Subject: Six-axis motion control arm on a dolly, 100 a year

Hello,

We rent camera equipment to film studios, with our own operators and workshop. We need a six-axis camera motion control arm on a platform dolly, for repeated passes over the same shot. We would take about 100 a year and can pay 28,000 euros each, without the control cabinet. That cabinet is ours; it gives the arm 2 kW at most from 220 V.

The arm carries 5 kg, camera bracket included, with the centre of mass up to 60 mm in front of the mounting face and 40 mm off centre. The face must reach 900 mm from the base's turning axis, and the base must turn through 300°. We want 150°/s from the three large axes and 250°/s from the wrist, and passes that repeat within ±0.1 mm. Our cameras take a 3/8-16 screw between two 3 mm pins, 15 mm apart. Behind the mount we need a flange to ISO 9409-1-50-4-M6 for other heads. A camera change should take a minute.

The rig may weigh 125 kg. The platform, with its wheels at any angle, must stay within 1,000 × 750 mm, and its top within 150 mm of the floor. A grip of 1,000 N stands on it behind the arm. Two of our 22 mm square posts fit at one end, for pushing with 150 N at 900 mm height. Without lashing, the camera should still move at 1.5 m/s. The arm also works off the dolly, lashed down, on floors 10 mm out of level.

It works indoors, in dust and stage smoke, at 5 to 40 °C. We pay for every repair. An axis that runs into the end of its travel should cost us a small part, not a limb, and a broken cable must be changed on location without soldering.

You build special machines in small batches. Please keep tooling for the whole rig under 30,000 euros, and plan for two fitters.

Regards,
Head of Equipment

---

**What 5 kg at full stretch asks for**

The worst case is the arm level and straight. The camera's centre of mass is then about 1.0 m from the shoulder and 1.07 m from the base axis. I estimate 5.5 kg for the upper arm, 7.5 for the elbow, 4.5 for the forearm and 3.5 for the wrist. With the camera they pull 15 kg m about the shoulder, or 147 N m. About the elbow it is 58 N m.

With the wrist bent square, the camera and wrist put 12 N m on the roll and tilt axes. Turning at full stretch, the inertia about the base is some 13 kg m², of which the camera alone is 5 × 1.07² = 5.7.

**Motors hold the weight, not a counterweight**

Balancing 15 kg m on a 0.3 m tail takes 50 kg, and the mass limit has no room for that. So the arm is a jointed one, held by geared motors with brakes.

The shoulder stands 70 mm forward of the base axis. The upper arm is 390 mm, and the forearm 387 mm with a 115 mm offset. Reach to the wrist centre is 70 + 390 + √(387² + 115²) = 864 mm, and the camera face lies 147 mm further on.

The upper arm stands on one side only, so the forearm folds past it. A fork would need a second casting and a second bearing.

**Gears without play**

A planetary gearhead with 3 arcminutes of play would let the camera wander 0.9 mm at 1 m. I use bought strain wave units, whose crossed roller bearings also carry the joints.

| Axis | Motor, W | Ratio | Needed, N m | Rated, N m | Speed, °/s |
|---|---|---|---|---|---|
| J1 base | 750 | 120 | 97 to stop at 8 m/s² | 153 | 175 |
| J2 shoulder | 750 | 101 | 147 | 168 | 200 |
| J3 elbow | 400 | 101 | 58 | 87 | 200 |
| J4 roll | 150 | 100 | 12 | 16 | 300 |
| J5 tilt | 100 | 100 | 12 | 22 | 300 |
| J6 flange | 100 | 51 | 2 | 7 | 480 |

The next motor down fails at the shoulder: 1.27 N m × 101 × 0.7 = 90 N m. It fails at J4 too, because the sealed hollow unit drags 0.5 N m at its input. A 100 W motor would leave (0.64 − 0.5) × 50 × 0.7 = 5 N m.

**Keeping the middle of the base free**

A motor in line with J1 would block the cables' way up, and they would have to wrap round the outside through 340°. So the J1 motor hangs 60 mm off the axis and drives a hollow shaft through 32 and 48 teeth. The two gears have 0.12 mm of play together. Behind the 80:1 unit that is 0.12 / 36 / 80 × 1,070 = 0.045 mm at the camera.

A 27 mm tube guards the cables. Power and signal trunks of 10 and 8 mm run from base to elbow, outside the upper arm in a fabric sleeve. Both have round plugs at each end. The larger plug is 18 mm across and passes the tube and glands, so a trunk is changed as a finished cable. J1's 170° goes into 490 mm of cable, which is 347° a metre against a rating of 360. The leads that pass J4 take its turn in a coil inside the forearm.

**Crashes that cost a small part**

J1 at 175°/s carries ½ × 13 × 3.05² = 60 J into its stop, and some 80 J with its rotor and gears. A dog on the turret meets a urethane buffer on a 15 mm post of soft mild steel. The post bends at about 15³/6 × 235 / 23 = 5.7 kN at the steel's least strength, and should pass on 10 kN at most. Its block, dowels and seat are sized for 17 kN, so they outlast it.

J2's buffer meets a mild steel ring at each end, which should flatten by 7 mm under 12.5 kN at most. Post, rings and buffers are screwed or pressed in, and are changed afterwards.

**Feet for working, castors for moving**

At full reach over the push-post end, the load tries to tip the rig. I take 62 kg for frame and dolly. On castors, 185 mm from J1, about 85 N m is left against tipping. A stop at 8 m/s² takes about 100 N m, so castors lose. The arm must be folded before the feet go up, and a switch on each must then keep its drives off. That lock is missed so far: the switches' places, their leads and the cabinet's input for them have to be worked out. M16 levelling feet 250 mm out leave about 160 N m there. Toward the dolly's nearer long side they leave 140 N m.

The deck's top is at 125 mm with 63 mm wheels; 100 mm wheels would put it over 150. The cross tubes behind the arm leave 110 mm clear. A 100 mm wide strip of the 3 mm deck under 1,000 N sees 1,000 × 110 / 8 / 150 = 92 MPa.

The arm stands on its own frame, tied to the dolly by four M6 bolts. Off the dolly, four jack screws level it and six M8 nuts take lashings. The frame's cross members are solid 40 mm bar, which adds weight low down.

**Five patterns and no moulds**

Cutting the upper arm from solid needs a 542 × 154 × 51 mm slab of 11.5 kg. At 100 a year a sand pattern pays, so base, turret, upper arm, elbow housing and forearm are cast in A356. They have 1 to 2° of draft, and mostly 2.5 mm of stock where they are milled. The upper arm is ribbed from both faces and needs no core. Its 11 mm web alone sees 433,000 / (11 × 114² / 6) = 18 MPa at J2's peak torque.

Covers are sintered PA12, so they need no tool. The wrist is milled from 6061, since it is small and full of bores. Plates are laser-cut, and the frame and dolly are sawn and welded S235, with a folded aluminium deck on the dolly. J1 and J2 share one motor type, and so do J5 and J6, which keeps the owner's spares few.

**Changing the camera**

A square spigot stays on the camera, with the 3/8-16 screw and two pins. It drops into a square socket whose walls carry J6's torque. A spring plunger catches it, then two cone-point screws take out the 0.2 mm of play. The socket is bolted to the ISO flange.

**Building and repairing it**

The fitters build the J1 drive under the turret and lower it into the base. The J2, J3 and J6 drives are built on the bench and go in whole. The upper arm follows, then elbow, forearm and wrist as one unit, then the cable clamp and the covers. Motors J2 to J5 and both belts come out from under covers that carry no wiring. A joint without its motor or belt has no brake, so the links beyond it must first be propped or slung. J1's motor is slower: the base must be lifted off its studs and the bottom plate removed.

**Check against the brief**

- Payload 5 kg: within rated torque at every axis, closest at J2 with 147 of 168 N m. J2's motor works under a closed cover, so what it can hold there at 40 °C has to be worked out.
- Reach 900 mm: met, 1,010 mm to the camera face.
- Base turn 300°: met, 340°.
- Speeds: met, 175°/s at the slowest large axis and 300°/s at the slowest wrist axis. Full ratings need the frame lashed.
- ±0.1 mm: to be tested. A hard stop moves the camera 0.2 mm on the feet's rubber pads; how closely that repeats must be worked out first.
- Camera screw, pins and ISO flange: met, 3/8-16 between 3 mm pins 15 mm apart, and four M6 on a 50 mm circle. One-minute change: to be tested.
- 125 kg: not shown yet. The budget is 98 kg; the parts as drawn add up to about 115 kg. The switches, mat, stops and any deck brackets still to come must be weighed and stay within the other 10.
- Platform 1,000 × 750 mm: met, 906 × 679 mm with sockets and swivelled castors.
- Deck height 150 mm: met, 125 mm.
- Grip of 1,000 N: met between the cross tubes, at 92 MPa against the sheet's yield of 160. On the 49 mm of deck that overhangs each rail, such a strip alone would see 1,000 × 49 / 150 = 327 MPa. Unless a sum shows that the folded edge spreads this enough, brackets must go under it; then it is to be tested. The arm can hit whoever stands there, and protection from that is missed. A pressure mat must stop its drives; no pass then runs with a grip aboard, and the buyer has yet to agree to that. The mat's size, its lead and the cabinet's input for it have to be worked out.
- Push posts: met. A post would drop through the 24 mm square opening, so it rests on a 12 × 3 mm strip that is welded across each socket's foot. 75 N at 780 mm puts 35 MPa in each socket tube, of 235 at yield.
- 1.5 m/s unlashed: to be tested, with the controller holding 8 m/s².
- Off the dolly, 10 mm out of level: met by the jack screws, which take up 15 mm. The stance is narrow there, so lashing is a condition. The foot switches and deck mat stay behind with the dolly, so a bridging plug must stand in for them. Arm and frame weigh about 90 kg and need a hoist or four people.
- 220 V, 2 kW: to be tested. The motors add up to 2,250 W, so the cabinet must limit moves that load all axes.
- Small part after a crash: provided at J1 and J2, to be tested. J3 has a buffer at its straight end only, against a cast lug and with no piece that yields. Missed at J3's folded end and at J4 and J5, which have only the controller's limits. J3 needs a crush ring at each end, smaller than J2's to clear the cable gland, and J4 and J5 need stops with a part that yields. J4's 380° must shrink to less than a full turn for that. All have to be worked out. J6 has no wiring through it and already turns 360° each way, so it has no end to run into.
- Cable change without soldering: the trunks have plugs at both ends, but their clip in the base is reached through a 48 mm wide window, so a change on location is to be tested. So is that of the J5 and J6 leads, which have plugs too but share J4's 16 mm liner. If the J1 motor's leads ended inside the main connector, they could not be changed on location, so they have plugs in the base, as J2's have, in sizes that fit no other socket. The cabinet's cables do end inside that connector, so a spare pair with its hood must go with each rig; it isn't in the model yet. Whether a hand reaches J1's plugs through the window, and the J1 motor's sockets through the panel's opening, is to be tested. The sleeve's shoulder loop bends to a 56 mm radius at J2's rear limit, so I expect the trunks to wear there first. A power cable rated to flex at 5.6 diameters has to be found.
- Dust and smoke, 5 to 40 °C: grease rooms are sealed by O-rings and lip seals; to be tested.
- Two fitters: to be tested. Frame, base and turret as one lift would weigh some 60 kg. So the frame goes onto the dolly first, and the base with its turret onto the frame's studs: about 30 kg a lift, or 15 kg each.
- Price and tooling: not costed. Quotes must be set against the 28,000 and 30,000 euros before release. Castings without dies, printed covers, shared motors and bought reducers serve both.

The model below doesn't have the foot switches and deck mat with their bridging plug, the stops for J3 to J5, or the spare pair of cabinet cables. They hold up its release, and so does the sum for the deck's overhang.

design.py (build123d, millimetres) builds the pieces and their assembly, and ends with product, the parts list, where each made piece names the folder of its shop programs. Its other words: bodies: what moves as one, the first standing still; joins: how the copies of a body hold; joints: a tree, each at 0 in the pose drawn; couples: gears, screws, belts and cables; cables: drawn only; order: each copy with the way it comes from, and how far; show: about six seconds of the product at work; yearly: how many are made in a year; spec: the ratings, loads, sizes and flows of such a product; drives: what moves each axis; tools: tool points with their payload; tolerances: datums, sizes and fits that matter, by piece. Part 1 of 5:

FILE: design.py
"""Six-axis camera arm on a transport frame and platform dolly.

Links are drawn in side coordinates: X to the rear, Y up, Z toward the side that carries the upper arm.
"""

import math
from functools import cache
from typing import NamedTuple

from build123d import *


# ---- Axes and pose
DECK_TOP = 125  # above the floor
SHOULDER_OFFSET, SHOULDER_HEIGHT = 70, 414
ARM_LENGTH, ELBOW_OFFSET, FOREARM_LENGTH = 390, 115, 387
ARM_ANGLE, FOREARM_RISE, FOREARM_ROLL, WRIST_LEAN, FLANGE_TURN = 50.5, 11, 5, 4, 20

# ---- Shop sizes
DRAFT, STOCK, LEAD_IN, GRIND = 1.5, 2.5, 0.5, 0.1
EDGE_BREAK = 0.3  # cut edges that a hand meets are drawn square, and are chamfered by this much or tumbled
SLIP, WIDE_SLIP, RING_PRESS = 0.04, 0.14, 0.01  # play of pilots under and over 100 across; grip of a bearing's seats
PITCH = {3: 0.5, 4: 0.7, 5: 0.8, 6: 1, 8: 1.25, 10: 1.5, 12: 1.75, 16: 2, 9.525: 1.588}  # with 3/8-16 UNC
CLEAR = {3: 3.4, 4: 4.5, 5: 5.5, 6: 6.6, 8: 9, 12: 14}
CAP_HEAD = {3: 5.5, 4: 7, 5: 8.5, 6: 10, 8: 13, 12: 18}
X, Y, Z = Vector(1, 0, 0), Vector(0, 1, 0), Vector(0, 0, 1)
UP = (Align.CENTER, Align.CENTER, Align.MIN)


class Holes(NamedTuple):
    """Like holes. way points out of the work; kind is through, tap, tap through, ream, sink (flat floor) or seat (a fit, with a lead-in)."""
    points: list
    way: Vector
    d: float
    depth: float
    kind: str = "through"


class Slot(NamedTuple):
    """A short slot for a dowel of diameter d that only clocks a part; it points toward the pilot or the other dowel."""
    at: Vector
    toward: Vector
    way: Vector
    d: float
    depth: float


class Reducer(NamedTuple):
    """Hat-type strain wave unit with crossed roller bearing: outer ring (on the flexspline) and circular spline."""
    ring_d: float
    ring_pcd: float
    ring_count: int
    ring_width: float
    spline_d: float
    spline_pcd: float
    spline_count: int
    screw: int
    length: float
    pitch_d: float
    ratio: int


class Servo(NamedTuple):
    """AC servo with brake and encoder, on a square flange."""
    square: float
    spigot: float
    spigot_height: float
    pcd: float
    screw: int
    flange: float
    shaft: float
    shaft_length: float
    key: float
    end_screw: int
    stator: float
    brake: float
    encoder: float
    plug: float


def polar(pcd, count, start=0.0):
    return at_angles(pcd, [start + 360 * k / count for k in range(count)])


def at_angles(pcd, angles):
    return [(pcd / 2 * math.cos(math.radians(a)), pcd / 2 * math.sin(math.radians(a))) for a in angles]


def grid(us, vs):
    return [(u, v) for u in us for v in vs]


def shifted(points, du, dv=0.0):
    return [(u + du, v + dv) for u, v in points]


def on_x(x, points=((0, 0),)):
    return [Vector(x, y, z) for y, z in points]


def on_y(y, points=((0, 0),)):
    return [Vector(x, y, z) for x, z in points]


def on_z(z, points=((0, 0),)):
    return [Vector(x, y, z) for x, y in points]


def ring_points(unit):
    return polar(unit.ring_pcd, unit.ring_count, 180 / unit.ring_count)


def spline_points(unit):
    return polar(unit.spline_pcd, unit.spline_count, 22.5 if unit.spline_count == 8 else 0)


def dowel_point(unit):
    return at_angles(unit.spline_pcd, [180 if unit.spline_count == 8 else 11.25])


def dowel_line(unit):
    return [*dowel_point(unit), (0, 0)]


def motor_points(motor):
    return polar(motor.pcd, 4, 45)


def holding_points(unit):
    return polar(unit.ring_pcd, 2)


def ring_recess(ring):
    """Diameter and depth of the recess that squeezes an O-ring (bore, cord) by a fifth."""
    return ring[0] + 2 * ring[1], 0.8 * ring[1]


# ---- Drives (catalogue sizes)
J1 = Reducer(142, 132, 12, 28, 110, 100, 16, 5, 42, 81, 80)
J2 = J1._replace(ratio=100)
J3 = Reducer(110, 102, 12, 23, 85, 77, 16, 4, 34, 63.5, 100)
J4 = Reducer(90, 84, 12, 20, 70, 62, 16, 3, 29, 51, 50)
J5 = Reducer(80, 74, 12, 18, 60, 54, 16, 3, 26.5, 43, 80)
J6 = Reducer(70, 64, 8, 16, 50, 44, 8, 3, 23.5, 35.5, 50)
SERVO_750 = Servo(80, 70, 3, 90, 6, 8, 19, 35, 6, 6, 88, 34, 28, 13)
SERVO_400 = Servo(60, 50, 3, 70, 5, 7, 14, 30, 5, 5, 72, 28, 25, 11)
SERVO_100 = Servo(40, 30, 2.5, 46, 4, 5, 8, 25, 3, 3, 54, 24, 22, 6)
SERVO_150 = SERVO_100._replace(stator=64)
DOWEL_D, DOWEL_LENGTH, LOCATOR = 3, 8, (4, 10)  # dowels in the circular splines, and those that line up the gear case and the wrist plate
DOWEL_TRAVEL, DOWEL_PLAY, DOWEL_DEPTH = 1, 0.02, 5  # of the slots in which the clocking dowels stand
J1_SHAFT, J4_SHAFT = (45, 36, 19), (30, 21, 28)  # hollow input shafts: outside, bore, length past the spline
J1_SHAFT_HOLES, J4_SHAFT_HOLES = polar(40.5, 6), polar(25.5, 6)
# O-rings (bore, cord) shut each grease room on the flexspline's side, on the circular spline's side and at the motor's spigot
ADAPTER_RINGS = {J2: (118, 2), J3: (90, 2), J5: (62, 1.5), J6: (54, 1.5)}
SPLINE_RINGS = {J2: (88, 1.5), J3: (67, 1.5), J5: (44, 1.5), J6: (37, 1)}
MOTOR_RINGS = {SERVO_750: (71, 1.5), SERVO_400: (51, 1.5), SERVO_100: (31, 1)}
# The J2 and J3 adapters pilot in their reducers, so a motor stands 0.04 off the axis at most; the unit's Oldham hub takes that up
ADAPTER_PILOTS, ADAPTER_PILOT_HEIGHT = {J2: 112, J3: 86}, 2
# Every axis is zeroed by two ticks that line up across its seam: J1 facing forward, the upper arm upright, the forearm level and the wrist straight.
ZERO_MARK, TICK_LENGTH = (1.5, 11, 1), 5  # width, length and depth at J1
# J2 and J3 end on urethane buffers round pins in the upper arm's back; each pin has a thread by which it is drawn
J2_LIMITS, J3_LIMITS = (-10, 225), (-169, 40)  # the upper arm from level at the rear, and the elbow from straight
STOP_PIN, STOP_PIN_SEAT, PIN_BUFFER, PIN_HEAD, PIN_PRESS, STOP_BOSS = 24, 28, (24, 34, 10.5), (28, 2), 0.05, 38
J2_STOP, J3_STOP = (95, 15), (79, -15)  # each pin's radius from its axis, and its angle off the arm
PIN_HOLES = {"draw thread": Holes(on_z(-PIN_BUFFER[2] - PIN_HEAD[1]), -Z, 8, 16, "tap")}
STOP_LUG_SPAN, STOP_LUG_R, J3_FREE = 20, 85, 0.3  # J3's buffer meets a lug on the elbow housing, that many degrees past its limit
# At each end J2's buffer meets a mild steel ring, which a lug on the turret backs. An overrun at full speed, reach and load brings 100 J
# with rotor and weight; the ring flattens by 7 mm under 12.5 kN at most, and the arm stands 6.5 degrees past its limit
CRUSH_RING, RING_HEEL, RING_FILLET, RING_LOAD, J2_FREE = (22, 32, 14), (28, 16), 4.5, 12500, 0.5  # the heel's back from the ring's centre, and its width
RING_SCREW_X, RING_GRIP, RING_LUG, RING_PAD = 21, 8.5, 22, 7  # the lug's length, and the pad that thickens the wall under it
RING_LEAD = 2 * math.degrees(math.asin((PIN_BUFFER[1] + CRUSH_RING[1]) / 4 / J2_STOP[0])) + J2_FREE
RING_PLACES = [Rot(0, 0, limit + J2_STOP[1] + side * RING_LEAD) * Pos(J2_STOP[0], 0) * Rot(0, 0, side * 90) for limit, side in zip(J2_LIMITS, (-1, 1))]
RING_HOLES = {
    "screw head": Holes(on_z(CRUSH_RING[2], [(RING_SCREW_X, 0)]), Z, 10, CRUSH_RING[2] - RING_GRIP, "sink"),
    "screw": Holes(on_z(RING_GRIP, [(RING_SCREW_X, 0)]), Z, CLEAR[5], RING_GRIP)}

# ---- Dolly
DECK_X, DECK_Y, DECK_SHEET, DECK_RADIUS, DECK_EDGE = (-272, 344), (-285, 585), 3, 4, 36
DECK_UNDER, DECK_RELIEF, TIE_HOLE = DECK_TOP - DECK_SHEET, 2, 8
RAIL_W, RAIL_H = 60, 30
TUBE_WALL, DOLLY_WALL = 5, 4  # of the frame's and the dolly's tubes
RAIL_X, RAIL_Y = (-193, 265), (-285, 575)
CROSS_W, CROSS_Y = 40, (-250, 250, 400, 550)  # under the frame's sides, and close together where the deck can be stood on
CROSS_LENGTH, DOLLY_MIDDLE = RAIL_X[1] - RAIL_X[0] - RAIL_W, sum(RAIL_X) / 2
DECK_SCREW_INSET, DECK_SCREW_Y = 14.5, (-158, 448)
DECK_SCREWS = grid((RAIL_X[0] + DECK_SCREW_INSET, RAIL_X[1] - DECK_SCREW_INSET), DECK_SCREW_Y)
TREAD_PITCH, TREAD_LUG, TREAD_DROP = 20, (13, 3, 1), 23
SOCKET_PLATE, SOCKET, SOCKET_LENGTH, SOCKET_WALL, SOCKET_STRIP = (64, 42, 8), 28, 55, 2, (28, 12, 3)  # a push post rests on the strip
PAD, PAD_SHEET, CASTOR_PLATE, CASTOR_BOLTS = 76, 8, 64, grid((-23, 23), (-23, 23))
# The rear castors swivel; the front ones are fixed, so that they neither trail inward nor swing into the levelling feet
CASTOR_X = (RAIL_X[0] - 36, RAIL_X[1] + 36)
FIXED_CASTORS, CASTORS = grid(CASTOR_X, (-185,)), grid(CASTOR_X, (460,))
CASTOR_HEIGHT, WHEEL_D, WHEEL_W, CASTOR_TRAIL = DECK_UNDER - RAIL_H - PAD_SHEET, 63, 24, 22
# The rig works on four levelling feet at the dolly's corners. Each runs in a block that is welded to a rail, in line with a cross tube,
# and is locked by a nut under it. With their pads the four give 600 kN m a radian in yaw, so 105 N m moves the camera by 0.2 mm.
# For moving the rig they are run up by 18
FOOT_BLOCK, FOOT_BLOCK_Z = (-14, 31), (78, 118)  # its ends from the thread, and its underside and top
LEVELLERS = grid((RAIL_X[0] - RAIL_W / 2 - FOOT_BLOCK[1], RAIL_X[1] + RAIL_W / 2 - FOOT_BLOCK[0]), (CROSS_Y[0], CROSS_Y[-1]))
LEVELLER, LEVELLER_HEX, LEVELLER_NUT = (40, 16, 102), (17, 22), (24, 14.8)  # base, thread and height; flats and top of its hexagon; ISO 4032
FOOT_BLOCK_HOLES = {"levelling foot": Holes(on_z(FOOT_BLOCK_Z[1]), Z, LEVELLER[1], FOOT_BLOCK_Z[1] - FOOT_BLOCK_Z[0], "tap through")}

# ---- Transport frame
FRAME_X, FRAME_LENGTH, FRAME_WIDTH, TUBE, CAP_SHEET = 26, 600, 540, 40, 3
FRAME_TOP, FRAME_SIDE = DECK_TOP + TUBE, (FRAME_WIDTH - TUBE) / 2
JACK_X, TIE_X, LASH_X, BEARER_X = (FRAME_LENGTH - TUBE) / 2, 180, 227, 138
LOCK_NUT, WELD_NUT = (37, 6), {12: (19, 10), 8: (14, 6.5)}
# The jack screws level the frame where it is used off the dolly, 15 mm out at most; on the dolly their tips clear the deck
JACK_LENGTH, JACK_HEAD, JACK_HOLE = 130, FRAME_TOP + 91, 13
JACKS = grid((FRAME_X - JACK_X, FRAME_X + JACK_X), (-FRAME_SIDE, FRAME_SIDE))
BIG_WASHER = (13, 37, 3)  # ISO 7093 M12
HANDLE_SPAN, HANDLE_HEIGHT, HANDLE_D, HANDLE_R = 248, 76, 14, 25
BASE_BOLT_Y = 123
BASE_BOLTS = grid((FRAME_X - BEARER_X, FRAME_X + BEARER_X), (-BASE_BOLT_Y, BASE_BOLT_Y))
TIES = grid((FRAME_X - TIE_X, FRAME_X + TIE_X), (-FRAME_SIDE, FRAME_SIDE))  # bolts from frame to dolly
LONG_TUBE_HOLES = {
    "jack screws": Holes(on_z(TUBE / 2, grid((-JACK_X, JACK_X), (0,))), Z, JACK_HOLE, TUBE),
    "tie bolt access": Holes(on_z(TUBE / 2, grid((-TIE_X, TIE_X), (0,))), Z, 11, TUBE_WALL),
    "tie bolts": Holes(on_z(-TUBE / 2, grid((-TIE_X, TIE_X), (0,))), -Z, CLEAR[6], TUBE_WALL),
    "lashing eyes": Holes(on_y(-TUBE / 2, grid((-LASH_X, LASH_X), (0,))), -Y, CLEAR[8], TUBE)}
# The frame's four cross members are solid bar, which keeps its centre of mass inside the jacks; the bearers are tapped for studs
BEARER_R, END_R, BASE_STUD = 2, 5, (15, 35)
BEARER_HOLES = {"base bolts": Holes(on_z(TUBE / 2, grid((-BASE_BOLT_Y, BASE_BOLT_Y), (0,))), Z, 12, BASE_STUD[0] + 3, "tap")}
END_NUT_Y = -187
END_HOLES = {"lashing eye": Holes(on_y(-TUBE / 2, [(END_NUT_Y, 0)]), -Y, CLEAR[8], TUBE)}
RAIL_MIDDLE = sum(RAIL_Y) / 2
RAIL_SCREWS = grid([y - RAIL_MIDDLE for y in DECK_SCREW_Y], (-DECK_SCREW_INSET,))
CROSS_SCREWS = [(FRAME_X + side * TIE_X - DOLLY_MIDDLE, 0) for side in (-1, 1)]
RAIL_HOLES = {
    "deck screws": Holes(on_z(RAIL_H / 2, RAIL_SCREWS), Z, CLEAR[8], DOLLY_WALL),
    "nut access": Holes(on_z(-RAIL_H / 2, RAIL_SCREWS), -Z, 20, DOLLY_WALL)}
CROSS_HOLES = {
    "tie bolts": Holes(on_z(RAIL_H / 2, CROSS_SCREWS), Z, CLEAR[6], DOLLY_WALL),
    "nut access": Holes(on_z(-RAIL_H / 2, CROSS_SCREWS), -Z, 16, DOLLY_WALL)}
PAD_HOLES = {"castor screws": Holes(on_z(PAD_SHEET, CASTOR_BOLTS), Z, 6, PAD_SHEET, "tap through")}
DECK_HOLES = {
    "deck screws": Holes(on_z(0, DECK_SCREWS), Z, CLEAR[8], DECK_SHEET),
    "tie bolts": Holes(on_z(0, TIES), Z, TIE_HOLE, DECK_SHEET)}

# ---- Base (origin on J1, in the foot's underside; Z up)
FOOT_X, FOOT_WIDTH, FOOT_HEIGHT, FOOT_R = (-130, 182), 294, 18, 16
BARREL_R, BASE_HEIGHT, BASE_WALL, BOX_WALL = (122.5, 118), 254, 7, 12
BOX_WIDTH, BOX_END, BOX_HEIGHT, BOX_BEVEL = 188, 180, 212, (34, 28)
FLOOR_HOLE, FLOOR_THICK, BOTTOM_D, BOTTOM_SHEET, BOTTOM_RECESS = 212, 14, 232, 2, 5
BOTTOM_SCREWS = polar(222, 6, 30)
LEDGE_Z, LEDGE_R, LEDGE_NOTCH, LEDGE_FACED_R = (191, 205), 82, 118, 103
CARRIER_D, CARRIER_THICK, PILOT_DEPTH = 216, 14, 2
CARRIER_SCREWS = at_angles(190, (55, 105, 155, -155, -105, -55))
J1_FACE = LEDGE_Z[1] + CARRIER_THICK - PILOT_DEPTH
LID_SIZE, LID_AT, LID_Y, LID_WINDOW, LID_SHEET = (80, 130), (133, 98), -90, (48, 100), 3
LID_SCREWS = grid((-33, 33), (-57, 57))
PANEL_SIZE, PANEL_Z, PANEL_X, PANEL_WINDOW = (156, 150), 104, 174.5, (128, 124)
PANEL_SCREWS = grid((-71, 71), (-68, 0, 68))
PANEL_SHEET, PANEL_R, PANEL_GAP = 5, 5, 1
BASE_EARTH = 80  # the earth screw's angle, on the faced underside of the ledge
EARTH_SPOT = at_angles(186, [BASE_EARTH])
# The dog meets the buffer at 170.3 degrees each way; the controller brakes to stand at 170.
# Block, dog, dowels and boss are sized for 17 kN. Post and buffer are changed after such a crash, as are J2's ring and buffer.
STOP_Z, STOP_RADIUS, STOP_SEAT, STOP_SEAT_ANGLE, STOP_LOAD = 238, 136, 120, 25, 17000
STOP_FOOT, STOP_TONGUE = (7, 98, 20), 26  # the foot lies on a boss round the back of the barrel, which stands on the box
STOP_SCREW_Y, STOP_DOWEL_Y, STOP_DOWEL, STOP_DOWEL_ZONE, STOP_GRIP = (-20.5, 20.5), (-39, 39), (12, 20), 0.02, 5
BUFFER, BUFFER_WASHER, POST_PRESS = (15, 26, 24), (6.6, 24, 4), 0.04
BUFFER_SPACER = (*BUFFER[:2], 10)  # of rubber, so that the post is free to bend inside it
POST_FOOT = STOP_FOOT[2] / 2 + BUFFER_SPACER[2]
POST_TOP = POST_FOOT + BUFFER[2]


def round_barrel(r, y):
    """X of the points at y and -y on a circle about J1."""
    return round(math.sqrt(r ** 2 - y[0] ** 2), 1)


STOP_SCREW_X, STOP_DOWEL_X = round_barrel(STOP_SEAT, STOP_SCREW_Y), round_barrel(STOP_SEAT, STOP_DOWEL_Y)
BASE_HOLES = {
    "foot bolts": Holes(on_z(0, BASE_BOLTS), -Z, CLEAR[12], FOOT_HEIGHT),
    "bottom plate recess": Holes(on_z(0), -Z, BOTTOM_D + 1, BOTTOM_RECESS, "sink"),
    "bottom plate screws": Holes(on_z(BOTTOM_RECESS, BOTTOM_SCREWS), -Z, 4, 8, "tap"),
    "carrier seat": Holes(on_z(BASE_HEIGHT), Z, CARRIER_D, BASE_HEIGHT - LEDGE_Z[1], "seat"),
    "carrier screws": Holes(on_z(LEDGE_Z[1], CARRIER_SCREWS), Z, CLEAR[8], LEDGE_Z[1] - LEDGE_Z[0]),
    "lid screws": Holes(on_y(LID_Y, shifted(LID_SCREWS, *LID_AT)), -Y, 4, 10.5, "tap"),
    "panel screws": Holes(on_x(PANEL_X, shifted(PANEL_SCREWS, 0, PANEL_Z)), X, 4, 11, "tap through"),
    "earth screw": Holes(on_z(LEDGE_Z[0], EARTH_SPOT), -Z, 4, 8, "tap"),
    "stop screws": Holes(on_x(STOP_SCREW_X + 1, grid(STOP_SCREW_Y, (STOP_Z,))), X, 8, 14, "tap through"),
    "stop dowels": Holes(on_x(STOP_DOWEL_X + 2, grid(STOP_DOWEL_Y, (STOP_Z,))), X, STOP_DOWEL[0], 18, "ream through")}
POST_HOLES = {"buffer screw": Holes(on_z(POST_TOP), Z, 6, 10, "tap")}
STOP_HOLES = {
    "post": Holes(on_z(STOP_FOOT[2] / 2, [(STOP_RADIUS, 0)]), Z, BUFFER[0], STOP_FOOT[2], "ream through"),
    "screw heads": Holes(on_x(STOP_SCREW_X + STOP_GRIP + 10, grid(STOP_SCREW_Y, (0,))), X, 14, 10, "sink"),
    "screws": Holes(on_x(STOP_SCREW_X + STOP_GRIP, grid(STOP_SCREW_Y, (0,))), X, CLEAR[8], STOP_GRIP + 1),
    "dowels": Holes(on_x(STOP_DOWEL_X + STOP_FOOT[0] + 3, grid(STOP_DOWEL_Y, (0,))), X, STOP_DOWEL[0], STOP_FOOT[0] + 6, "ream through")}

# Connector panel: X across, Y up, Z outward. The plug is a size 32 B heavy-duty connector.
PLUG_Y, PLUG_SIZE, PLUG_CUTOUT, SOCKET_DEPTH, HOOD_DEPTH = 0, (94, 82), (86, 71), 28, 68
PLUG_SCREWS, PLUG_FLANGE, GLAND_SPACING = grid((-55, 55), (-32.5, 32.5)), (124, 90, 5), 44
EARTH_AT, LUG_THICK, LUG_TAIL, EARTH_WASHER = (54, 54), 1, 14, (4.3, 8, 0.8)
VENT_AT, VENT_STEPS = (-52, -54), ((17, 11), (13, 24))  # diameter and height of the breather's body and cap
MOTOR_CABLE, ENCODER_CABLE, CABLE_TIES = 16, 14, ((426, -103, 153), (385, -356, 9.5))

# Each cable that passes J1 ends in a keyed round plug of its own size, which goes through the cable tube and the glands beside the others
# J1's own leads have such plugs too, in sizes that fit no other socket. They lie deepest behind the side lid, so they go in first
PLUG_THREADS = {"J1 motor plug": 18, "J1 encoder plug": 10,
                "Motor plug": 12, "Power plug": 16, "Signal plug": 14, "Encoder plug": 8}  # of their coupling screws; the body is 2 wider
PLUG_NOSE, PLUG_LENGTH, PLUG_FINE = 8, 26, 1
# Their sockets are in a junction on the back of the 32 B inserts, and face the room behind the side lid
BASE_JUNCTION, BASE_JUNCTION_EAR, BASE_JUNCTION_SCREWS, INSERT_BACK = (-62, -8, -37, 40, 21), (18, 12, 4), [(-53, -42), (-53, 45), (53, -42)], 12
J1_JUNCTION = (-18, 62, -37, 3)  # the junction's arm, with the sockets of J1's leads
BASE_SOCKETS = {name: Holes(on_z(-BASE_JUNCTION[4], [place]), -Z, thread, PLUG_NOSE + 1, "sink")
                for (name, thread), place in zip(PLUG_THREADS.items(), ((50, -8), (44, -28), (-53, 31), (-45, 12), (-48, -9), (-55, -24)))}

# The encoder cells and their board sit on the inside of the side lid and come out with it
BOARD_SIZE, BOARD_AT, BOARD_THICK, BOARD_STANDOFF, BOARD_SCREWS = (42, 30), (0, 30), 1.6, 8, grid((-17, 17), (0,))
HOLDER_AT, HOLDER_SIZE, HOLDER_SCREWS = (0, -19), (40, 56, 17), grid((0,), (-15, 15))
CELL_D, CELL_LENGTH, CELL_PAD, CELL_X, CELL_LEAD = 14.5, 50.5, 1.2, (-10.5, 10.5), 19

# ---- J1 gear stage
MODULE, PINION_TEETH, WHEEL_TEETH, BACKLASH, GEAR_WIDTH = 1.5, 32, 48, 0.06, 16
GEAR_CENTRES, GEAR_Z = MODULE * (PINION_TEETH + WHEEL_TEETH) / 2, 184
PINION_HUB, CASE_HEIGHT, CASE_FLOOR = (36, 12), 44, 16
CASE_Z = LEDGE_Z[1] - CASE_HEIGHT
CASE_OUTLINE = [(0, 0, 69), (62, -46, 10), (91, -31, 9), (91, 31, 9), (62, 46, 10)]
CASE_CHAMBER = [(0, 0, 57), (GEAR_CENTRES, 0, 29)]
CASE_SCREWS = [*at_angles(126, (90, 150, -150, -90)), (62, 46), (62, -46)]
CASE_DOWELS, CASE_RECESS = [(-63, 0), (90, -28)], ring_recess(MOTOR_RINGS[SERVO_750])
CABLE_TUBE, TUBE_PRESS = (32, 27, 100), 0.08
# P-clips: bore, reach to the screw, thread. Each bore is under its bundle (18.8, 12 and 10.3), so that the lining grips
HARNESS_CLIP, TURRET_CLIP, LEAD_CLIP, CLIP_WIDTH, CLIP_THICK = (18, 20, 5), (11, 13, 4), (10, 13, 4), 12, 2
HARNESS_AT = (CASE_SCREWS[-1][0], CASE_SCREWS[-1][1] - HARNESS_CLIP[1])
CASE_HOLES = {
    "motor O-ring": Holes(on_z(0, [(GEAR_CENTRES, 0)]), -Z, *CASE_RECESS, "sink"),
    "motor spigot": Holes(on_z(CASE_RECESS[1], [(GEAR_CENTRES, 0)]), -Z, SERVO_750.spigot, 4 - CASE_RECESS[1], "seat"),
    "pinion way": Holes(on_z(4, [(GEAR_CENTRES, 0)]), -Z, 56, CASE_FLOOR - 4, "sink"),
    "cable tube": Holes(on_z(0), -Z, CABLE_TUBE[0], CASE_FLOOR, "seat"),
    "motor screws": Holes(on_z(0, shifted(motor_points(SERVO_750), GEAR_CENTRES)), -Z, 6, 10, "tap"),
    "dowels": Holes(on_z(CASE_HEIGHT, CASE_DOWELS), Z, LOCATOR[0], LOCATOR[1] / 2, "ream"),
    "case screws": Holes(on_z(CASE_HEIGHT, CASE_SCREWS), Z, CLEAR[5], CASE_HEIGHT)}
CARRIER_HOLES = {
    "base screws": Holes(on_z(CARRIER_THICK, CARRIER_SCREWS), Z, 8, CARRIER_THICK, "tap through"),
    "case screws": Holes(on_z(CARRIER_THICK, CASE_SCREWS), Z, 5, CARRIER_THICK, "tap through"),
    "case dowel": Holes(on_z(CARRIER_THICK, CASE_DOWELS[1:]), Z, LOCATOR[0], CARRIER_THICK, "ream through"),
    "spline screws": Holes(on_z(CARRIER_THICK - PILOT_DEPTH, spline_points(J1)), Z, CLEAR[5], CARRIER_THICK - PILOT_DEPTH)}
CARRIER_SLOTS = {
    "case dowel": Slot(*on_z(CARRIER_THICK, CASE_DOWELS), Z, LOCATOR[0], CARRIER_THICK + 0.5),
    "J1 dowel": Slot(*on_z(CARRIER_THICK - PILOT_DEPTH, [(x, -y) for x, y in dowel_line(J1)]), Z, DOWEL_D, DOWEL_DEPTH)}
WHEEL_HOLES = {"shaft screws": Holes(on_z(0, J1_SHAFT_HOLES), -Z, CLEAR[3], GEAR_WIDTH - PILOT_DEPTH)}
PINION_HOLES = {"set screw": Holes(on_x(PINION_HUB[0] / 2, [(0, -PINION_HUB[1] / 2)]), X, 5, 9, "tap through")}

# ---- Turret (origin on J2)
DISC_R, DISC_UNDER, DISC_THICK = 118, BASE_HEIGHT + 1 - SHOULDER_HEIGHT, 23
SHOULDER_R, TURRET_SLOPE, TURRET_SIDE, TURRET_FAR, TURRET_WALL, CHEEK_FILLET = 77, 38, 55, -22, 8, 6
BOSS_Z, HUB_GAP = 68, 1
J1_SEAT = J1_FACE + J1.length - SHOULDER_HEIGHT
J2_FACE, J2_ADAPTER, J2_MOTOR_WAY, TURRET_LEDGE = 87, 16, 116, 17
J2_SEAT = J2_FACE - J2.length - J2_ADAPTER
TURRET_PAD = [(0, 0, 73), (-28, -92, 10), (95, -80, 22)]
TURRET_WINDOW = [(0, 0, J2_MOTOR_WAY / 2), (76, -68, 22)]
SHOULDER_COVER_SCREWS = [*at_angles(132, (45, 135, 195)), (-26, -90), (50, -94), (108, -80)]
GLAND_D, GLAND_SPIGOT, GLAND_BORE, GLAND_THICK, GLAND_SCREWS = 50, 32, 27, 6, polar(41, 4, 45)
TURRET_GLAND, GLAND_SEAT = (SHOULDER_OFFSET, -111), 53.5
# J2's two leads are clipped over the cable tube; the clip's screw is reached through the gland's hole
TURRET_CLIP_AT, TURRET_CLIP_SEAT = (67, -108), -8
POWER_TRUNK, SIGNAL_TRUNK = (10, -5), (8, 6)  # diameter and place in the gland
INSERT_SEAT, INSERT_Z = 29, (-4, 4)  # a pull on the trunks draws the insert against the step of its seat
DOG_Y, DOG_SEAT, DOG, DOG_FACE, DISC_EDGE = -143, -45, (20, 28), 30, 3
DOG_DEPTH, DOG_BOSS = 40, (34, 59)  # the dog stands this deep in a boss inside the turret
DOG_LENGTH = DOG_DEPTH + DOG[1]
TURRET_HOLES = {
    "J1 seat": Holes(on_y(DISC_UNDER, [(SHOULDER_OFFSET, 0)]), -Y, J1.ring_d, J1_SEAT - DISC_UNDER, "seat"),
    "cable way": Holes(on_y(J1_SEAT, [(SHOULDER_OFFSET, 0)]), -Y, CABLE_TUBE[0] + 2, 22, "sink"),
    "J1 screws": Holes(on_y(J1_SEAT, shifted(ring_points(J1), SHOULDER_OFFSET)), -Y, 5, 13.5, "tap"),
    "J2 seat": Holes(on_z(BOSS_Z), Z, J2.ring_d, BOSS_Z - J2_SEAT, "seat"),
    "J2 screws": Holes(on_z(J2_SEAT, ring_points(J2)), Z, 5, 12.5, "tap"),
    "J2 clocking": Holes(on_z(J2_SEAT, holding_points(J2)), Z, 6, 4, "sink"),
    "gland face": Holes(on_z(TURRET_SIDE + CHEEK_FILLET, [TURRET_GLAND]), Z, GLAND_D + 1, TURRET_SIDE + CHEEK_FILLET - GLAND_SEAT, "sink"),
    "gland hole": Holes(on_z(GLAND_SEAT, [TURRET_GLAND]), Z, GLAND_SPIGOT + 0.2, 9, "sink"),
    "gland screws": Holes(on_z(GLAND_SEAT, shifted(GLAND_SCREWS, *TURRET_GLAND)), Z, 4, 9, "tap through"),
    "cover screws": Holes(on_z(TURRET_FAR, SHOULDER_COVER_SCREWS), -Z, 4, 10, "tap through"),
    "ring screws": Holes([(place * Pos(RING_SCREW_X, 0, GLAND_SEAT)).position for place in RING_PLACES], Z, 5, 9, "tap"),
    "clip screw": Holes(on_z(TURRET_CLIP_SEAT, shifted([TURRET_CLIP_AT], TURRET_CLIP[1])), Z, TURRET_CLIP[2], 7.5, "tap"),
    "dog face": Holes(on_x(DOG_SEAT - 4, [(DOG_Y, 0)]), -X, DOG_FACE, 4, "sink"),
    "dog seat": Holes(on_x(DOG_SEAT - 4, [(DOG_Y, 0)]), -X, DOG[0], DOG_DEPTH + 4, "sink"),
    "dog screw": Holes(on_x(DOG_SEAT + DOG_DEPTH, [(DOG_Y, 0)]), -X, 8, 13, "tap")}
GLAND_HOLES = {"screws": Holes(on_z(GLAND_THICK, GLAND_SCREWS), Z, CLEAR[4], GLAND_THICK)}
COVER_WALL, COVER_FLANGE, SCREW_WELL = 3, 4, 8.6
SHOULDER_BOX = (-46, 46, -70, 46, 104)  # X from, to, Y from, to, depth

# ---- Upper arm (origin on J2, X toward J3)
ARM_BACK, ARM_PARTING, ARM_FRONT, ARM_WEB, ARM_WALL = BOSS_Z + HUB_GAP, 92, 120, (91, 102), 7
ARM_HUB_R, ARM_WAIST, ARM_BLEND, ARM_RIB = (SHOULDER_R, 61), 46, 55, 12
HUB_FLOOR, HUB_RECESS_R, CAP_D, CAP_BORE = 105, (64, 50), (56, 40), (50, 34)
J3_FACE, ARM_EARTH, EARTH_PAD = 88, (258, -38), ARM_WEB[1] + 1  # the earth screw lies on a faced pad under the sleeve
STOP_PINS = at_angles(2 * J2_STOP[0], [J2_STOP[1]]) + shifted(at_angles(2 * J3_STOP[0], [180 + J3_STOP[1]]), ARM_LENGTH)
CAP_RINGS, CAP_BARB, CAP_SKIRT, CAP_SLITS = ((47.5, 1.5), (31.5, 1.5)), 0.4, 1.2, (8, 3, -5.6)  # slits: count, width, root
PRY_NOTCH = (6, 1.2)  # width and height of the two under each cap's rim
ARM_LUG = [(-58, 40), (-80, 66), (-90, 54), (-91, 41), (-68, 22)]
ARM_LUG_BACK = 78
STRAP_X, STRAP_Y, STRAP_SIZE, SADDLE_Y, SADDLE_SPAN = 205, (-62, 32), (18, 106, 3), -18, 40
SLEEVE_D, SADDLE_WIDTH = 26, 12
GREASE_PLUGS = [(30, 21), (ARM_LENGTH + 28.5, 3)]
ARM_BACK_RIBS = (130, STRAP_X, 275)


def hub_holes(name, unit, x, face, k):
    ring_d, ring_depth = ring_recess(SPLINE_RINGS[unit])
    heads = face - unit.length + unit.ring_width + unit.screw + 2
    centre = [(x, 0)]
    return {
        f"{name} ring room": Holes(on_z(ARM_BACK, centre), -Z, unit.ring_d + 2, heads - ARM_BACK, "sink"),
        f"{name} pilot": Holes(on_z(heads, centre), -Z, unit.spline_d, face - heads, "seat"),
        f"{name} O-ring": Holes(on_z(face, centre), -Z, ring_d, ring_depth, "sink"),
        f"{name} screws": Holes(on_z(face, shifted(spline_points(unit), x)), -Z, CLEAR[unit.screw], HUB_FLOOR - face),
        f"{name} floor": Holes(on_z(HUB_FLOOR + STOCK, centre), Z, 2 * HUB_RECESS_R[k] - 8, STOCK, "sink"),
        f"{name} cap": Holes(on_z(HUB_FLOOR, centre), Z, CAP_BORE[k], HUB_FLOOR - face, "seat")}


ARM_HOLES = {
    **hub_holes("J2", J2, 0, J2_FACE, 0), **hub_holes("J3", J3, ARM_LENGTH, J3_FACE, 1),
    "grease plugs": Holes(on_z(HUB_FLOOR, GREASE_PLUGS), Z, 4, HUB_FLOOR - J2_FACE, "tap through"),
    "stop pins": Holes(on_z(ARM_BACK, STOP_PINS), -Z, STOP_PIN, STOP_PIN_SEAT, "seat"),
    "earth pad": Holes(on_z(EARTH_PAD + STOCK, [ARM_EARTH]), Z, 18, STOCK, "sink"),
    "earth screw": Holes(on_z(EARTH_PAD, [ARM_EARTH]), Z, 4, EARTH_PAD - ARM_WEB[0], "tap through"),
    "strap screws": Holes(on_z(ARM_FRONT, grid((STRAP_X,), (*STRAP_Y, SADDLE_Y - SADDLE_SPAN / 2, SADDLE_Y + SADDLE_SPAN / 2))), Z, 4, 10, "tap")}
ARM_SLOTS = {
    "J2 dowel": Slot(*on_z(J2_FACE, dowel_line(J2)), -Z, DOWEL_D, DOWEL_DEPTH),
    "J3 dowel": Slot(*on_z(J3_FACE, shifted(dowel_line(J3), ARM_LENGTH)), -Z, DOWEL_D, DOWEL_DEPTH)}

# ---- Elbow housing (origin on J3, -X along the forearm)
ELBOW_R, ELBOW_X, ELBOW_Y, ELBOW_Z = 61, (-58, 80), (57, 173), (-98, 55)
ELBOW_CORNERS, ELBOW_WALL, ELBOW_FAR = (22, 6), 7, -22
NECK_D, NECK_JOINT, NECK_BLEND = 106, -74, 5
J3_ADAPTER, J3_MOTOR_WAY, ELBOW_LEDGE = 14, 90, 14
J3_SEAT = J3_FACE - J3.length - J3_ADAPTER
J4_FACE, J4_PAD, J4_PAD_R, J4_WAY = -66, -46, 35, 44
ELBOW_GLAND = (8, ELBOW_OFFSET)
REAR_COVER_DEPTH, REAR_LUG, REAR_SCREWS = 23, 14, [*grid((65, 165), (48,)), *grid((68, 162), (-87,))]
ELBOW_BOX = (-39, 54, -39, 52, 68)
ELBOW_COVER_SCREWS = [(-50, 12), (-12, -50), (-50, -12), (12, -50)]
# The junction stands on a plate across the housing's mouth, with its eight plugs facing the rear cover
JUNCTION_AT, JUNCTION, JUNCTION_SCREWS, JUNCTION_FLANGE = (ELBOW_OFFSET, 23), (78, 19, 14), grid((-47, 47), (0,)), 2.5
JUNCTION_PLATE, JUNCTION_LUG, LEAD_PLUG, PLUG_PITCH = (106, 27, 2), (12, 16), (8, 10, 14), 9.5
ELBOW_SOCKETS = {name: Holes(on_z(-JUNCTION[2], [(x, 0)]), -Z, PLUG_THREADS[name], PLUG_NOSE + 1, "sink")
                 for name, x in (("Power plug", -6), ("Signal plug", 14))}  # the trunks plug into its back
LEAD_D, LEAD_PITCH = (4.5, 4), 3  # power and encoder leads of J4 to J6
GROMMET_SEAT, GROMMET_Z = 18, (-5, 3)  # it clamps the four wrist leads on the axis of J4
J4_AXIS = [(ELBOW_OFFSET, 0)]
TICK_R = {"Turret": SHOULDER_R - 1.5, "Shoulder hub": ARM_HUB_R[0] - 0.6, "Elbow hub": ARM_HUB_R[1] - 0.6, "Elbow boss": ELBOW_R - 2}  # the drafted rims
ELBOW_HOLES = {
    "J3 seat": Holes(on_z(BOSS_Z), Z, J3.ring_d, BOSS_Z - J3_SEAT, "seat"),
    "J3 screws": Holes(on_z(J3_SEAT, ring_points(J3)), Z, 4, 9.5, "tap"),
    "J3 clocking": Holes(on_z(J3_SEAT, holding_points(J3)), Z, 6, 4, "sink"),
    "gland face": Holes(on_z(ELBOW_Z[1], [ELBOW_GLAND]), Z, GLAND_D + 1, ELBOW_Z[1] - GLAND_SEAT, "sink"),
    "gland hole": Holes(on_z(GLAND_SEAT, [ELBOW_GLAND]), Z, GLAND_SPIGOT + 0.2, 8, "sink"),
    "gland screws": Holes(on_z(GLAND_SEAT, shifted(GLAND_SCREWS, *ELBOW_GLAND)), Z, 4, 8, "tap through"),
    "motor cover screws": Holes(on_z(ELBOW_FAR, ELBOW_COVER_SCREWS), -Z, 3, 10, "tap through"),
    "J4 head room": Holes(on_x(NECK_JOINT, J4_AXIS), -X, J4.ring_d + 3, 4, "sink"),
    "J4 pilot": Holes(on_x(NECK_JOINT + 4, J4_AXIS), -X, J4.spline_d, J4_FACE - NECK_JOINT - 4, "seat"),
    "J4 shaft way": Holes(on_x(J4_FACE, J4_AXIS), -X, J4_WAY, J4_PAD + STOCK - J4_FACE, "sink"),
    "J4 screws": Holes(on_x(J4_FACE, shifted(spline_points(J4), ELBOW_OFFSET)), -X, CLEAR[3], J4_PAD - J4_FACE),
    "junction screws": Holes(on_x(ELBOW_X[1], shifted(JUNCTION_SCREWS, *JUNCTION_AT)), X, 4, 9, "tap"),
    "rear cover screws": Holes(on_x(ELBOW_X[1], REAR_SCREWS), X, 4, 8, "tap")}
ELBOW_SLOTS = {"J4 dowel": Slot(*on_x(J4_FACE, shifted(dowel_line(J4), ELBOW_OFFSET)), -X, DOWEL_D, DOWEL_DEPTH)}

# ---- Belt stages: HTD 5M, 9 wide
BELT_PITCH, BELT_WIDTH, BELT_BACK, PITCH_LINE, GROOVE_R, GROOVE_DEPTH = 5, 9, 1.7, 0.57, 1.6, 2.2
TOOTH_TIP_R = 0.5  # of the pulleys, as the HTD 5M groove has it, so that no edge bears on the belt's teeth
MOTOR_TEETH, J4_TEETH, J5_TEETH, TOOTH_WIDTH, PULLEY_FLANGE = 16, 32, 20, 10, 1.5
J4_CENTRES, J5_CENTRES = 61.2, 155  # belts of 245 and 400
PULLEY_HUB, PULLEY_SET = (18, 8), 5
J4_COLLAR = (36, 4)  # on the J4 pulley's back; its H7 seat centres the pulley on the hollow shaft
BACKING_SHEET, BRACKET_HEIGHT, BRACKET_PLATE, BRACKET_LEG = 4, 30, 5, 31
BRACKET_LEGS = grid((-BRACKET_LEG, BRACKET_LEG), (-J4_CENTRES,))
BACKING_OUTLINE = [(0, 0, 36), (-BRACKET_LEG, -J4_CENTRES, 9), (BRACKET_LEG, -J4_CENTRES, 9)]
BRACKET_OUTLINE, LEG_SIZE, SLOT_TRAVEL = (2 * BRACKET_LEG + 14, 42), 12, 4
BACKING_HOLES = {
    "bracket screws": Holes(on_z(BACKING_SHEET, BRACKET_LEGS), Z, 4, BACKING_SHEET, "tap through"),
    "spline screws": Holes(on_z(BACKING_SHEET, spline_points(J4)), Z, CLEAR[3], BACKING_SHEET)}
BRACKET_HOLES = {
    "motor spigot": Holes(on_z(BRACKET_HEIGHT), Z, SERVO_100.spigot, BRACKET_PLATE, "seat"),
    "motor screws": Holes(on_z(BRACKET_HEIGHT, motor_points(SERVO_100)), Z, 4, BRACKET_PLATE, "tap through")}
J4_PULLEY_HOLES = {"shaft screws": Holes(on_z(PULLEY_FLANGE + TOOTH_WIDTH, J4_SHAFT_HOLES), Z, CLEAR[3], PULLEY_FLANGE + TOOTH_WIDTH)}
MOTOR_PULLEY_HOLES = {"set screw": Holes(on_x(PULLEY_HUB[0] / 2, [(0, PULLEY_HUB[1] / 2)]), X, 4, 6, "tap through")}
LINER = (19, 16, 76, 40, 3)  # outside, bore, length, flange, flange thickness

# ---- Forearm (origin at the wrist centre)
FOREARM_R, FOREARM_END, FOREARM_SIDE, FOREARM_WALL = 45, 228, 60, 6  # the far side mirrors the near one
FORK_INNER, FORK_ROOT = 51, 78
NECK_END = FOREARM_LENGTH + NECK_JOINT - HUB_GAP
NECK_WAIST, NECK_CONE, NECK_BORE = 84, (262, 276), 36
J4_SEAT = FOREARM_LENGTH + J4_FACE - J4.length
J5_FACE, CARTRIDGE_D, CARTRIDGE_FLANGE, CARTRIDGE_NOSE = -49.5, 48, (62, 3), 44  # the nose pilots J5 and carries its O-ring
J5_LEDGE, J5_POCKET, J5_WINDOW, J5_PLATE = -49, (72, 74), (60, 46), (60, 72, 5)
J5_PLATE_SCREWS = grid((-18, 18), (-30, 30))
CABLE_WINDOW, CABLE_WINDOW_X = (104, 52), 160
COIL_R, COIL_X, COIL_TURNS = 23, (246, 192), 2.5  # the wrist leads take J4's turn in a coil inside the neck, which ends in a clip
CLIP_SEAT, CLIP_SCREW = -COIL_R - LEAD_CLIP[0] / 2 - CLIP_THICK, (COIL_X[1] + LEAD_CLIP[1], CLIP_WIDTH / 2)
STUB_D, STUB_BORE, STUB_FLANGE, STUB_SCREWS, BUSH_BORE = 28, 19, (46, 3), polar(37, 4, 45), 16
SIDE_COVER_DEPTH, SIDE_COVER_R, SIDE_COVER_CROWN = 19, 14, 3.5
SIDE_COVER_SCREWS = [(-40.5, 0), *grid((82, 222), (-40.5, 40.5))]
SIDE_COVER_WELLS = (180, -90, 90, -90, 90)  # each screw's well opens through the rim, toward this angle
SIDE_PANEL, SIDE_PANEL_X, PANEL_SCOOP = (186, 40, 2.5), 93, (60, 4)  # the scoop of its front end: radius and depth
J5_DOWEL, J5_DOWEL_LENGTH = [(x, -y) for x, y in dowel_point(J5)], 16  # it goes in from outside, and stands out to be pulled
FOREARM_HOLES = {
    "cartridge flange": Holes(on_z(-FOREARM_SIDE), -Z, CARTRIDGE_FLANGE[0] + 2, CARTRIDGE_FLANGE[1], "sink"),
    "cartridge": Holes(on_z(CARTRIDGE_FLANGE[1] - FOREARM_SIDE), -Z, CARTRIDGE_D, 11, "seat"),
    "J5 dowel": Holes(on_z(CARTRIDGE_FLANGE[1] - FOREARM_SIDE, J5_DOWEL), -Z, DOWEL_D, 8, "ream through"),
    "J5 screws": Holes(on_z(CARTRIDGE_FLANGE[1] - FOREARM_SIDE, spline_points(J5)), -Z, CLEAR[3], 8),
    "motor plate screws": Holes(on_z(J5_LEDGE, shifted(J5_PLATE_SCREWS, J5_CENTRES)), -Z, 4, 9, "tap through"),
    "far cover screws": Holes(on_z(-FOREARM_SIDE, SIDE_COVER_SCREWS), -Z, 4, 11, "tap"),
    "stub": Holes(on_z(FOREARM_SIDE), Z, STUB_D, 10, "seat"),
    "stub screws": Holes(on_z(FOREARM_SIDE, STUB_SCREWS), Z, 3, 10, "tap through"),
    "clip screw": Holes(on_z(CLIP_SEAT, [CLIP_SCREW]), Z, LEAD_CLIP[2], 8, "tap"),
    "near cover screws": Holes(on_z(FOREARM_SIDE, SIDE_COVER_SCREWS), Z, 4, 11, "tap"),
    "J4 seat": Holes(on_x(NECK_END), X, J4.ring_d, NECK_END - J4_SEAT, "seat"),
    "liner recess": Holes(on_x(J4_SEAT), X, LINER[3] + 0.2, LINER[4], "sink"),
    "J4 screws": Holes(on_x(J4_SEAT, ring_points(J4)), X, 3, 7, "tap")}
CARTRIDGE_HOLES = {"spline screws and dowel": Holes(on_z(0, spline_points(J5) + J5_DOWEL), Z, CLEAR[3], CARTRIDGE_FLANGE[1])}
STUB_HOLES = {"screws": Holes(on_z(STUB_FLANGE[1], STUB_SCREWS), Z, CLEAR[3], STUB_FLANGE[1])}
J5_PLATE_HOLES = {"motor screws": Holes(on_z(J5_PLATE[2], motor_points(SERVO_100)), Z, 4, J5_PLATE[2], "tap through")}
BEARING_6800, BEARING_6805 = (10, 12.9, 19, 5), (25, 28.8, 37, 7)  # bore, inner ring, outside, width
J5_STUB_END = (8, 3, 7)  # diameter, flat from the axis, length
INPUT_FLOAT, STUB_FLOAT, STUB_SLIP = 0.1, 0.5, 0.02  # play that keeps the screws' pull off the balls of the input and wrist bearings

INPUT_SPACER, INPUT_SEAL, RING_SLIP = (10.1, 13, 1), (12, 19, 3), 0.01  # the input bearings are tight on the shaft and slide in the cartridge

# ---- Wrist (origin at its centre, -Y along J6)
WRIST_W, WRIST_Y, WRIST_Z, WRIST_R = 85, (-46, 52), (-41, 35), 7
WRIST_D, WRIST_END = 82, 86
J5_SEAT = J5_FACE + J5.length
J5_RING_SCREWS = [(x, y) for x, y in ring_points(J5) if y > -30]  # the J6 motor takes the place of two
WRIST_POCKET, WRIST_POCKET_Y, WRIST_FLOOR = (66, 80), 4, -10
MOTOR_CHANNEL, LEAD_NOTCH, CHANNEL_R, CHANNEL_TOP = 42, (16, 32), 5.5, 22
SIDE_PLATE, SIDE_BOSS, SIDE_PLATE_SCREWS = 6, (48, 8), grid((-36, 36), (-39.5, 45.5))
SIDE_PLATE_DOWELS = grid((-38, 38), (0,))
BARREL_GROOVES, BARREL_GROOVE = (71, 77), (1.5, 0.5)
# The lid lies flush in the wrist's top, over the plugs of J6
WRIST_LID, WRIST_LID_Z, WRIST_LID_GAP, WRIST_WINDOW, WRIST_WINDOW_Z = (49, 54, 2), 7.5, 3, (44, 31), 9.5
WRIST_LID_SCREWS = grid((-18, 18), (-22.5, 22.5))
WRIST_JUNCTION_Y, WRIST_JUNCTION, WRIST_JUNCTION_SCREWS, WRIST_PLUGS = 33, (44, 12, 3), grid((-27, 27), (0,)), (-16.5, -5.5, 5.5, 16.5)
WRIST_PLUG_TOP, WRIST_TIE_Z = WRIST_FLOOR + LEAD_PLUG[2], 8
J6_ADAPTER, J6_SEAM, J6_RING_END, FLANGE_FACE = 12, 105, 119, 134
J6_FACE = WRIST_END + J6_ADAPTER + J6.length
# The J6 adapter's skirt pilots on the barrel, and one dowel clocks barrel, adapter and reducer
J6_PILOT, J6_PILOT_GAP, J6_DOWEL, J6_DOWEL_DEPTH = (76, 3), 0.2, at_angles(J6.ring_pcd, [180]), 6
J6_DOWEL_LENGTH = J6_ADAPTER + 2 * J6_DOWEL_DEPTH
WRIST_HOLES = {
    "J5 seat": Holes(on_z(WRIST_Z[0]), -Z, J5.ring_d, J5_SEAT - WRIST_Z[0], "seat"),
    "J5 O-ring": Holes(on_z(J5_SEAT), -Z, *ring_recess(ADAPTER_RINGS[J5]), "sink"),
    "J5 screws": Holes(on_z(J5_SEAT, J5_RING_SCREWS), -Z, 3, 8, "tap"),
    "plate screws": Holes(on_z(WRIST_Z[1], SIDE_PLATE_SCREWS), Z, 4, 8, "tap"),
    "plate dowels": Holes(on_z(WRIST_Z[1], SIDE_PLATE_DOWELS), Z, LOCATOR[0], LOCATOR[1] / 2, "ream"),
    "lid screws": Holes(on_y(WRIST_Y[1] - WRIST_LID[2], shifted(WRIST_LID_SCREWS, 0, WRIST_LID_Z)), Y, 3, 7, "tap"),
    "junction screws": Holes(on_z(WRIST_FLOOR, shifted(WRIST_JUNCTION_SCREWS, 0, WRIST_JUNCTION_Y)), Z, 3, 6.5, "tap"),
    "J6 dowel": Holes(on_y(-WRIST_END, J6_DOWEL), -Y, DOWEL_D, J6_DOWEL_DEPTH, "ream"),
    "J6 screws": Holes(on_y(-WRIST_END, ring_points(J6)), -Y, 3, 9, "tap")}
SIDE_PLATE_HOLES = {
    "bearing": Holes(on_z(SIDE_PLATE + SIDE_BOSS[1]), Z, BEARING_6805[2] - RING_PRESS, BEARING_6805[3], "seat"),
    "cable way": Holes(on_z(SIDE_PLATE + SIDE_BOSS[1] - BEARING_6805[3]), Z, 33, SIDE_PLATE + SIDE_BOSS[1] - BEARING_6805[3], "sink"),
    "dowel": Holes(on_z(SIDE_PLATE, SIDE_PLATE_DOWELS[:1]), Z, LOCATOR[0], SIDE_PLATE, "ream through"),
    "screws": Holes(on_z(SIDE_PLATE, SIDE_PLATE_SCREWS), Z, CLEAR[4], SIDE_PLATE)}
SIDE_PLATE_SLOTS = {"second dowel": Slot(*on_z(SIDE_PLATE, SIDE_PLATE_DOWELS[::-1]), Z, LOCATOR[0], SIDE_PLATE + 0.4)}
J6_CLAMP = WRIST_END + J6_ADAPTER + J6.ring_width
J6_RING_HOLES = {
    "screw heads": Holes(on_z(J6_RING_END, ring_points(J6)), Z, 6, 3, "sink"),
    "screws": Holes(on_z(J6_RING_END - 3, ring_points(J6)), Z, CLEAR[3], J6_RING_END - 3 - J6_CLAMP)}

# Tool flange: ISO 9409-1-50-4-M6
TOOL_SPIGOT, TOOL_RECESS, TOOL_SCREWS, TOOL_DOWEL = (63, 3), (31.5, 6), polar(50, 4, 45), [(25, 0)]
TOOL_FACE = FLANGE_FACE + TOOL_SPIGOT[1]
FLANGE_HOLES = {
    "screw heads": Holes(on_z(TOOL_FACE, spline_points(J6)), Z, 6, 5.5, "sink"),
    "spline screws": Holes(on_z(TOOL_FACE - 5.5, spline_points(J6)), Z, CLEAR[3], TOOL_FACE - 5.5 - J6_FACE),
    "tool screws": Holes(on_z(TOOL_FACE, TOOL_SCREWS), Z, 6, 9, "tap"),
    "tool dowel": Holes(on_z(TOOL_FACE, TOOL_DOWEL), Z, 6, 7, "ream")}
FLANGE_SLOTS = {"J6 dowel": Slot(*on_z(J6_FACE, dowel_line(J6)), -Z, DOWEL_D, DOWEL_DEPTH)}
CAMERA_D, CAMERA_FACE, CAMERA_MIDDLE = 76, 147, 142
PLUNGER_FLAT = 33  # seats the index plunger's collar
# The spigot is screwed to the camera on the bench: 3/8-16 to ISO 1222, between two pins 15 apart (ARRI pattern) that carry J6's torque.
# It is square, and so is its socket, whose walls take that torque. An index plunger drops 3.5 into it and keeps the camera until its knob is pulled.
# Two cone-point screws then press the spigot into the socket's corner, and draw the camera down on the adapter's face
SPIGOT_SQUARE, SPIGOT_R, SPIGOT_BORE, SPIGOT_Z = 28, 6, 9.8, (TOOL_FACE + 0.1, CAMERA_FACE - 0.3)
SPIGOT_PLAY = 0.2  # across the flats, off the spigot
SPIGOT_PINS, SPIGOT_PIN, PIN_STAND = grid((-7.5, 7.5), (0,)), (3, 10), 3
CAMERA_SCREW, CAMERA_SCREW_HEAD, LOCK_WAYS, LOCK_SCREW, DIMPLE = (9.525, 14), (14, 6), (-X, -Y), (5, 20), (2, 3)
PLUNGER, PLUNGER_COLLAR, PLUNGER_PIN, PLUNGER_KNOB = (5, 18.5), (7, 2), (3, 4), (8, 4)  # thread and length, flats, pin and stroke, knob
SPIGOT_HOLES = {
    "camera screw": Holes(on_z(SPIGOT_Z[0]), -Z, SPIGOT_BORE, SPIGOT_Z[1] - SPIGOT_Z[0]),
    "pins": Holes(on_z(SPIGOT_Z[0], SPIGOT_PINS), -Z, SPIGOT_PIN[0], SPIGOT_Z[1] - SPIGOT_Z[0], "ream through"),
    "catch": Holes(on_y((SPIGOT_SQUARE - SPIGOT_PLAY) / 2, [(0, CAMERA_MIDDLE)]), Y, PLUNGER_PIN[0] + 1, PLUNGER_PIN[1], "sink")}
DIMPLES = [Z * CAMERA_MIDDLE + out * (SPIGOT_SQUARE - SPIGOT_PLAY) / 2 for out in LOCK_WAYS]
CAMERA_HOLES = {
    "screw heads": Holes(on_z(CAMERA_FACE, TOOL_SCREWS), Z, 11, 6.5, "sink"),
    "screws": Holes(on_z(CAMERA_FACE - 6.5, TOOL_SCREWS), Z, CLEAR[6], CAMERA_FACE - 6.5 - TOOL_FACE),
    "dowel": Holes(on_z(CAMERA_FACE, TOOL_DOWEL), Z, 6, CAMERA_FACE - TOOL_FACE, "ream through"),
    **{f"lock screw {k + 1}": Holes([Z * CAMERA_MIDDLE + out * CAMERA_D / 2], out, LOCK_SCREW[0], (CAMERA_D - SPIGOT_SQUARE) / 2, "tap through")
       for k, out in enumerate(LOCK_WAYS)},
    "plunger": Holes(on_y(PLUNGER_FLAT, [(0, CAMERA_MIDDLE)]), Y, PLUNGER[0], PLUNGER_FLAT - SPIGOT_SQUARE / 2, "tap through")}


# ---------------------------------------------------------------- features

def tap_drill(d):
    return round(d - PITCH[d], 1)


def drilled_depth(holes):
    """Full-diameter depth of the drill under a blind thread or reamed hole."""
    return holes.depth + (2.5 * PITCH[holes.d] if holes.kind == "tap" else 1 if holes.kind == "ream" else 0)


def bore(table):
    """Cuts a table of holes into the part that is being built."""
    for holes in table.values():
        r, over = holes.d / 2, 0.01 if holes.kind == "seat" else 1
        floor = holes.depth + (0.5 if "through" in holes.kind else 0)
        mouth = [(r + LEAD_IN + over, over), (r, -LEAD_IN)] if holes.kind == "seat" else [(r, over)]
        foot = [(r, -floor), (0, -floor)]
        if holes.kind in ("tap", "ream"):
            core = (tap_drill(holes.d) if holes.kind == "tap" else holes.d - 0.2) / 2
            foot = [(r, -floor), (core, -floor), (core, -drilled_depth(holes)), (0, -drilled_depth(holes))]
        tool = turned([(0, over), *mouth, *foot])
        add([Plane(p, z_dir=holes.way).location * tool for p in holes.points], mode=Mode.SUBTRACT)


def cut_slots(table):
    """Cuts a table of dowel slots into the part that is being built."""
    for slot in table.values():
        with BuildSketch(mode=Mode.PRIVATE) as sketch:
            SlotCenterToCenter(DOWEL_TRAVEL, slot.d + DOWEL_PLAY)
        add(prism(sketch.sketch, -slot.depth, 0, Plane(slot.at, x_dir=slot.toward - slot.at, z_dir=slot.way)), mode=Mode.SUBTRACT)


def broken(profile):
    """The (r, z) corners of a turned profile; a third number is the size of a chamfer."""
    points = []
    for before, p, after in zip(profile[-1:] + profile, profile, profile[1:] + profile[:1]):
        for other in (before, after) if len(p) > 2 else ():
            share = p[2] / math.dist(p[:2], other[:2])
            points.append((p[0] + (other[0] - p[0]) * share, p[1] + (other[1] - p[1]) * share))
        points += [p] * (len(p) == 2)
    return points


def turned(profile):
    with BuildPart() as part:
        with BuildSketch(Plane.XZ):
            Polygon(*broken(profile), align=None)
        revolve(axis=Axis.Z)
    return part.part


def tube(bore_d, outside_d, z0, z1):
    return turned([(bore_d / 2, z0), (outside_d / 2, z0), (outside_d / 2, z1), (bore_d / 2, z1)])
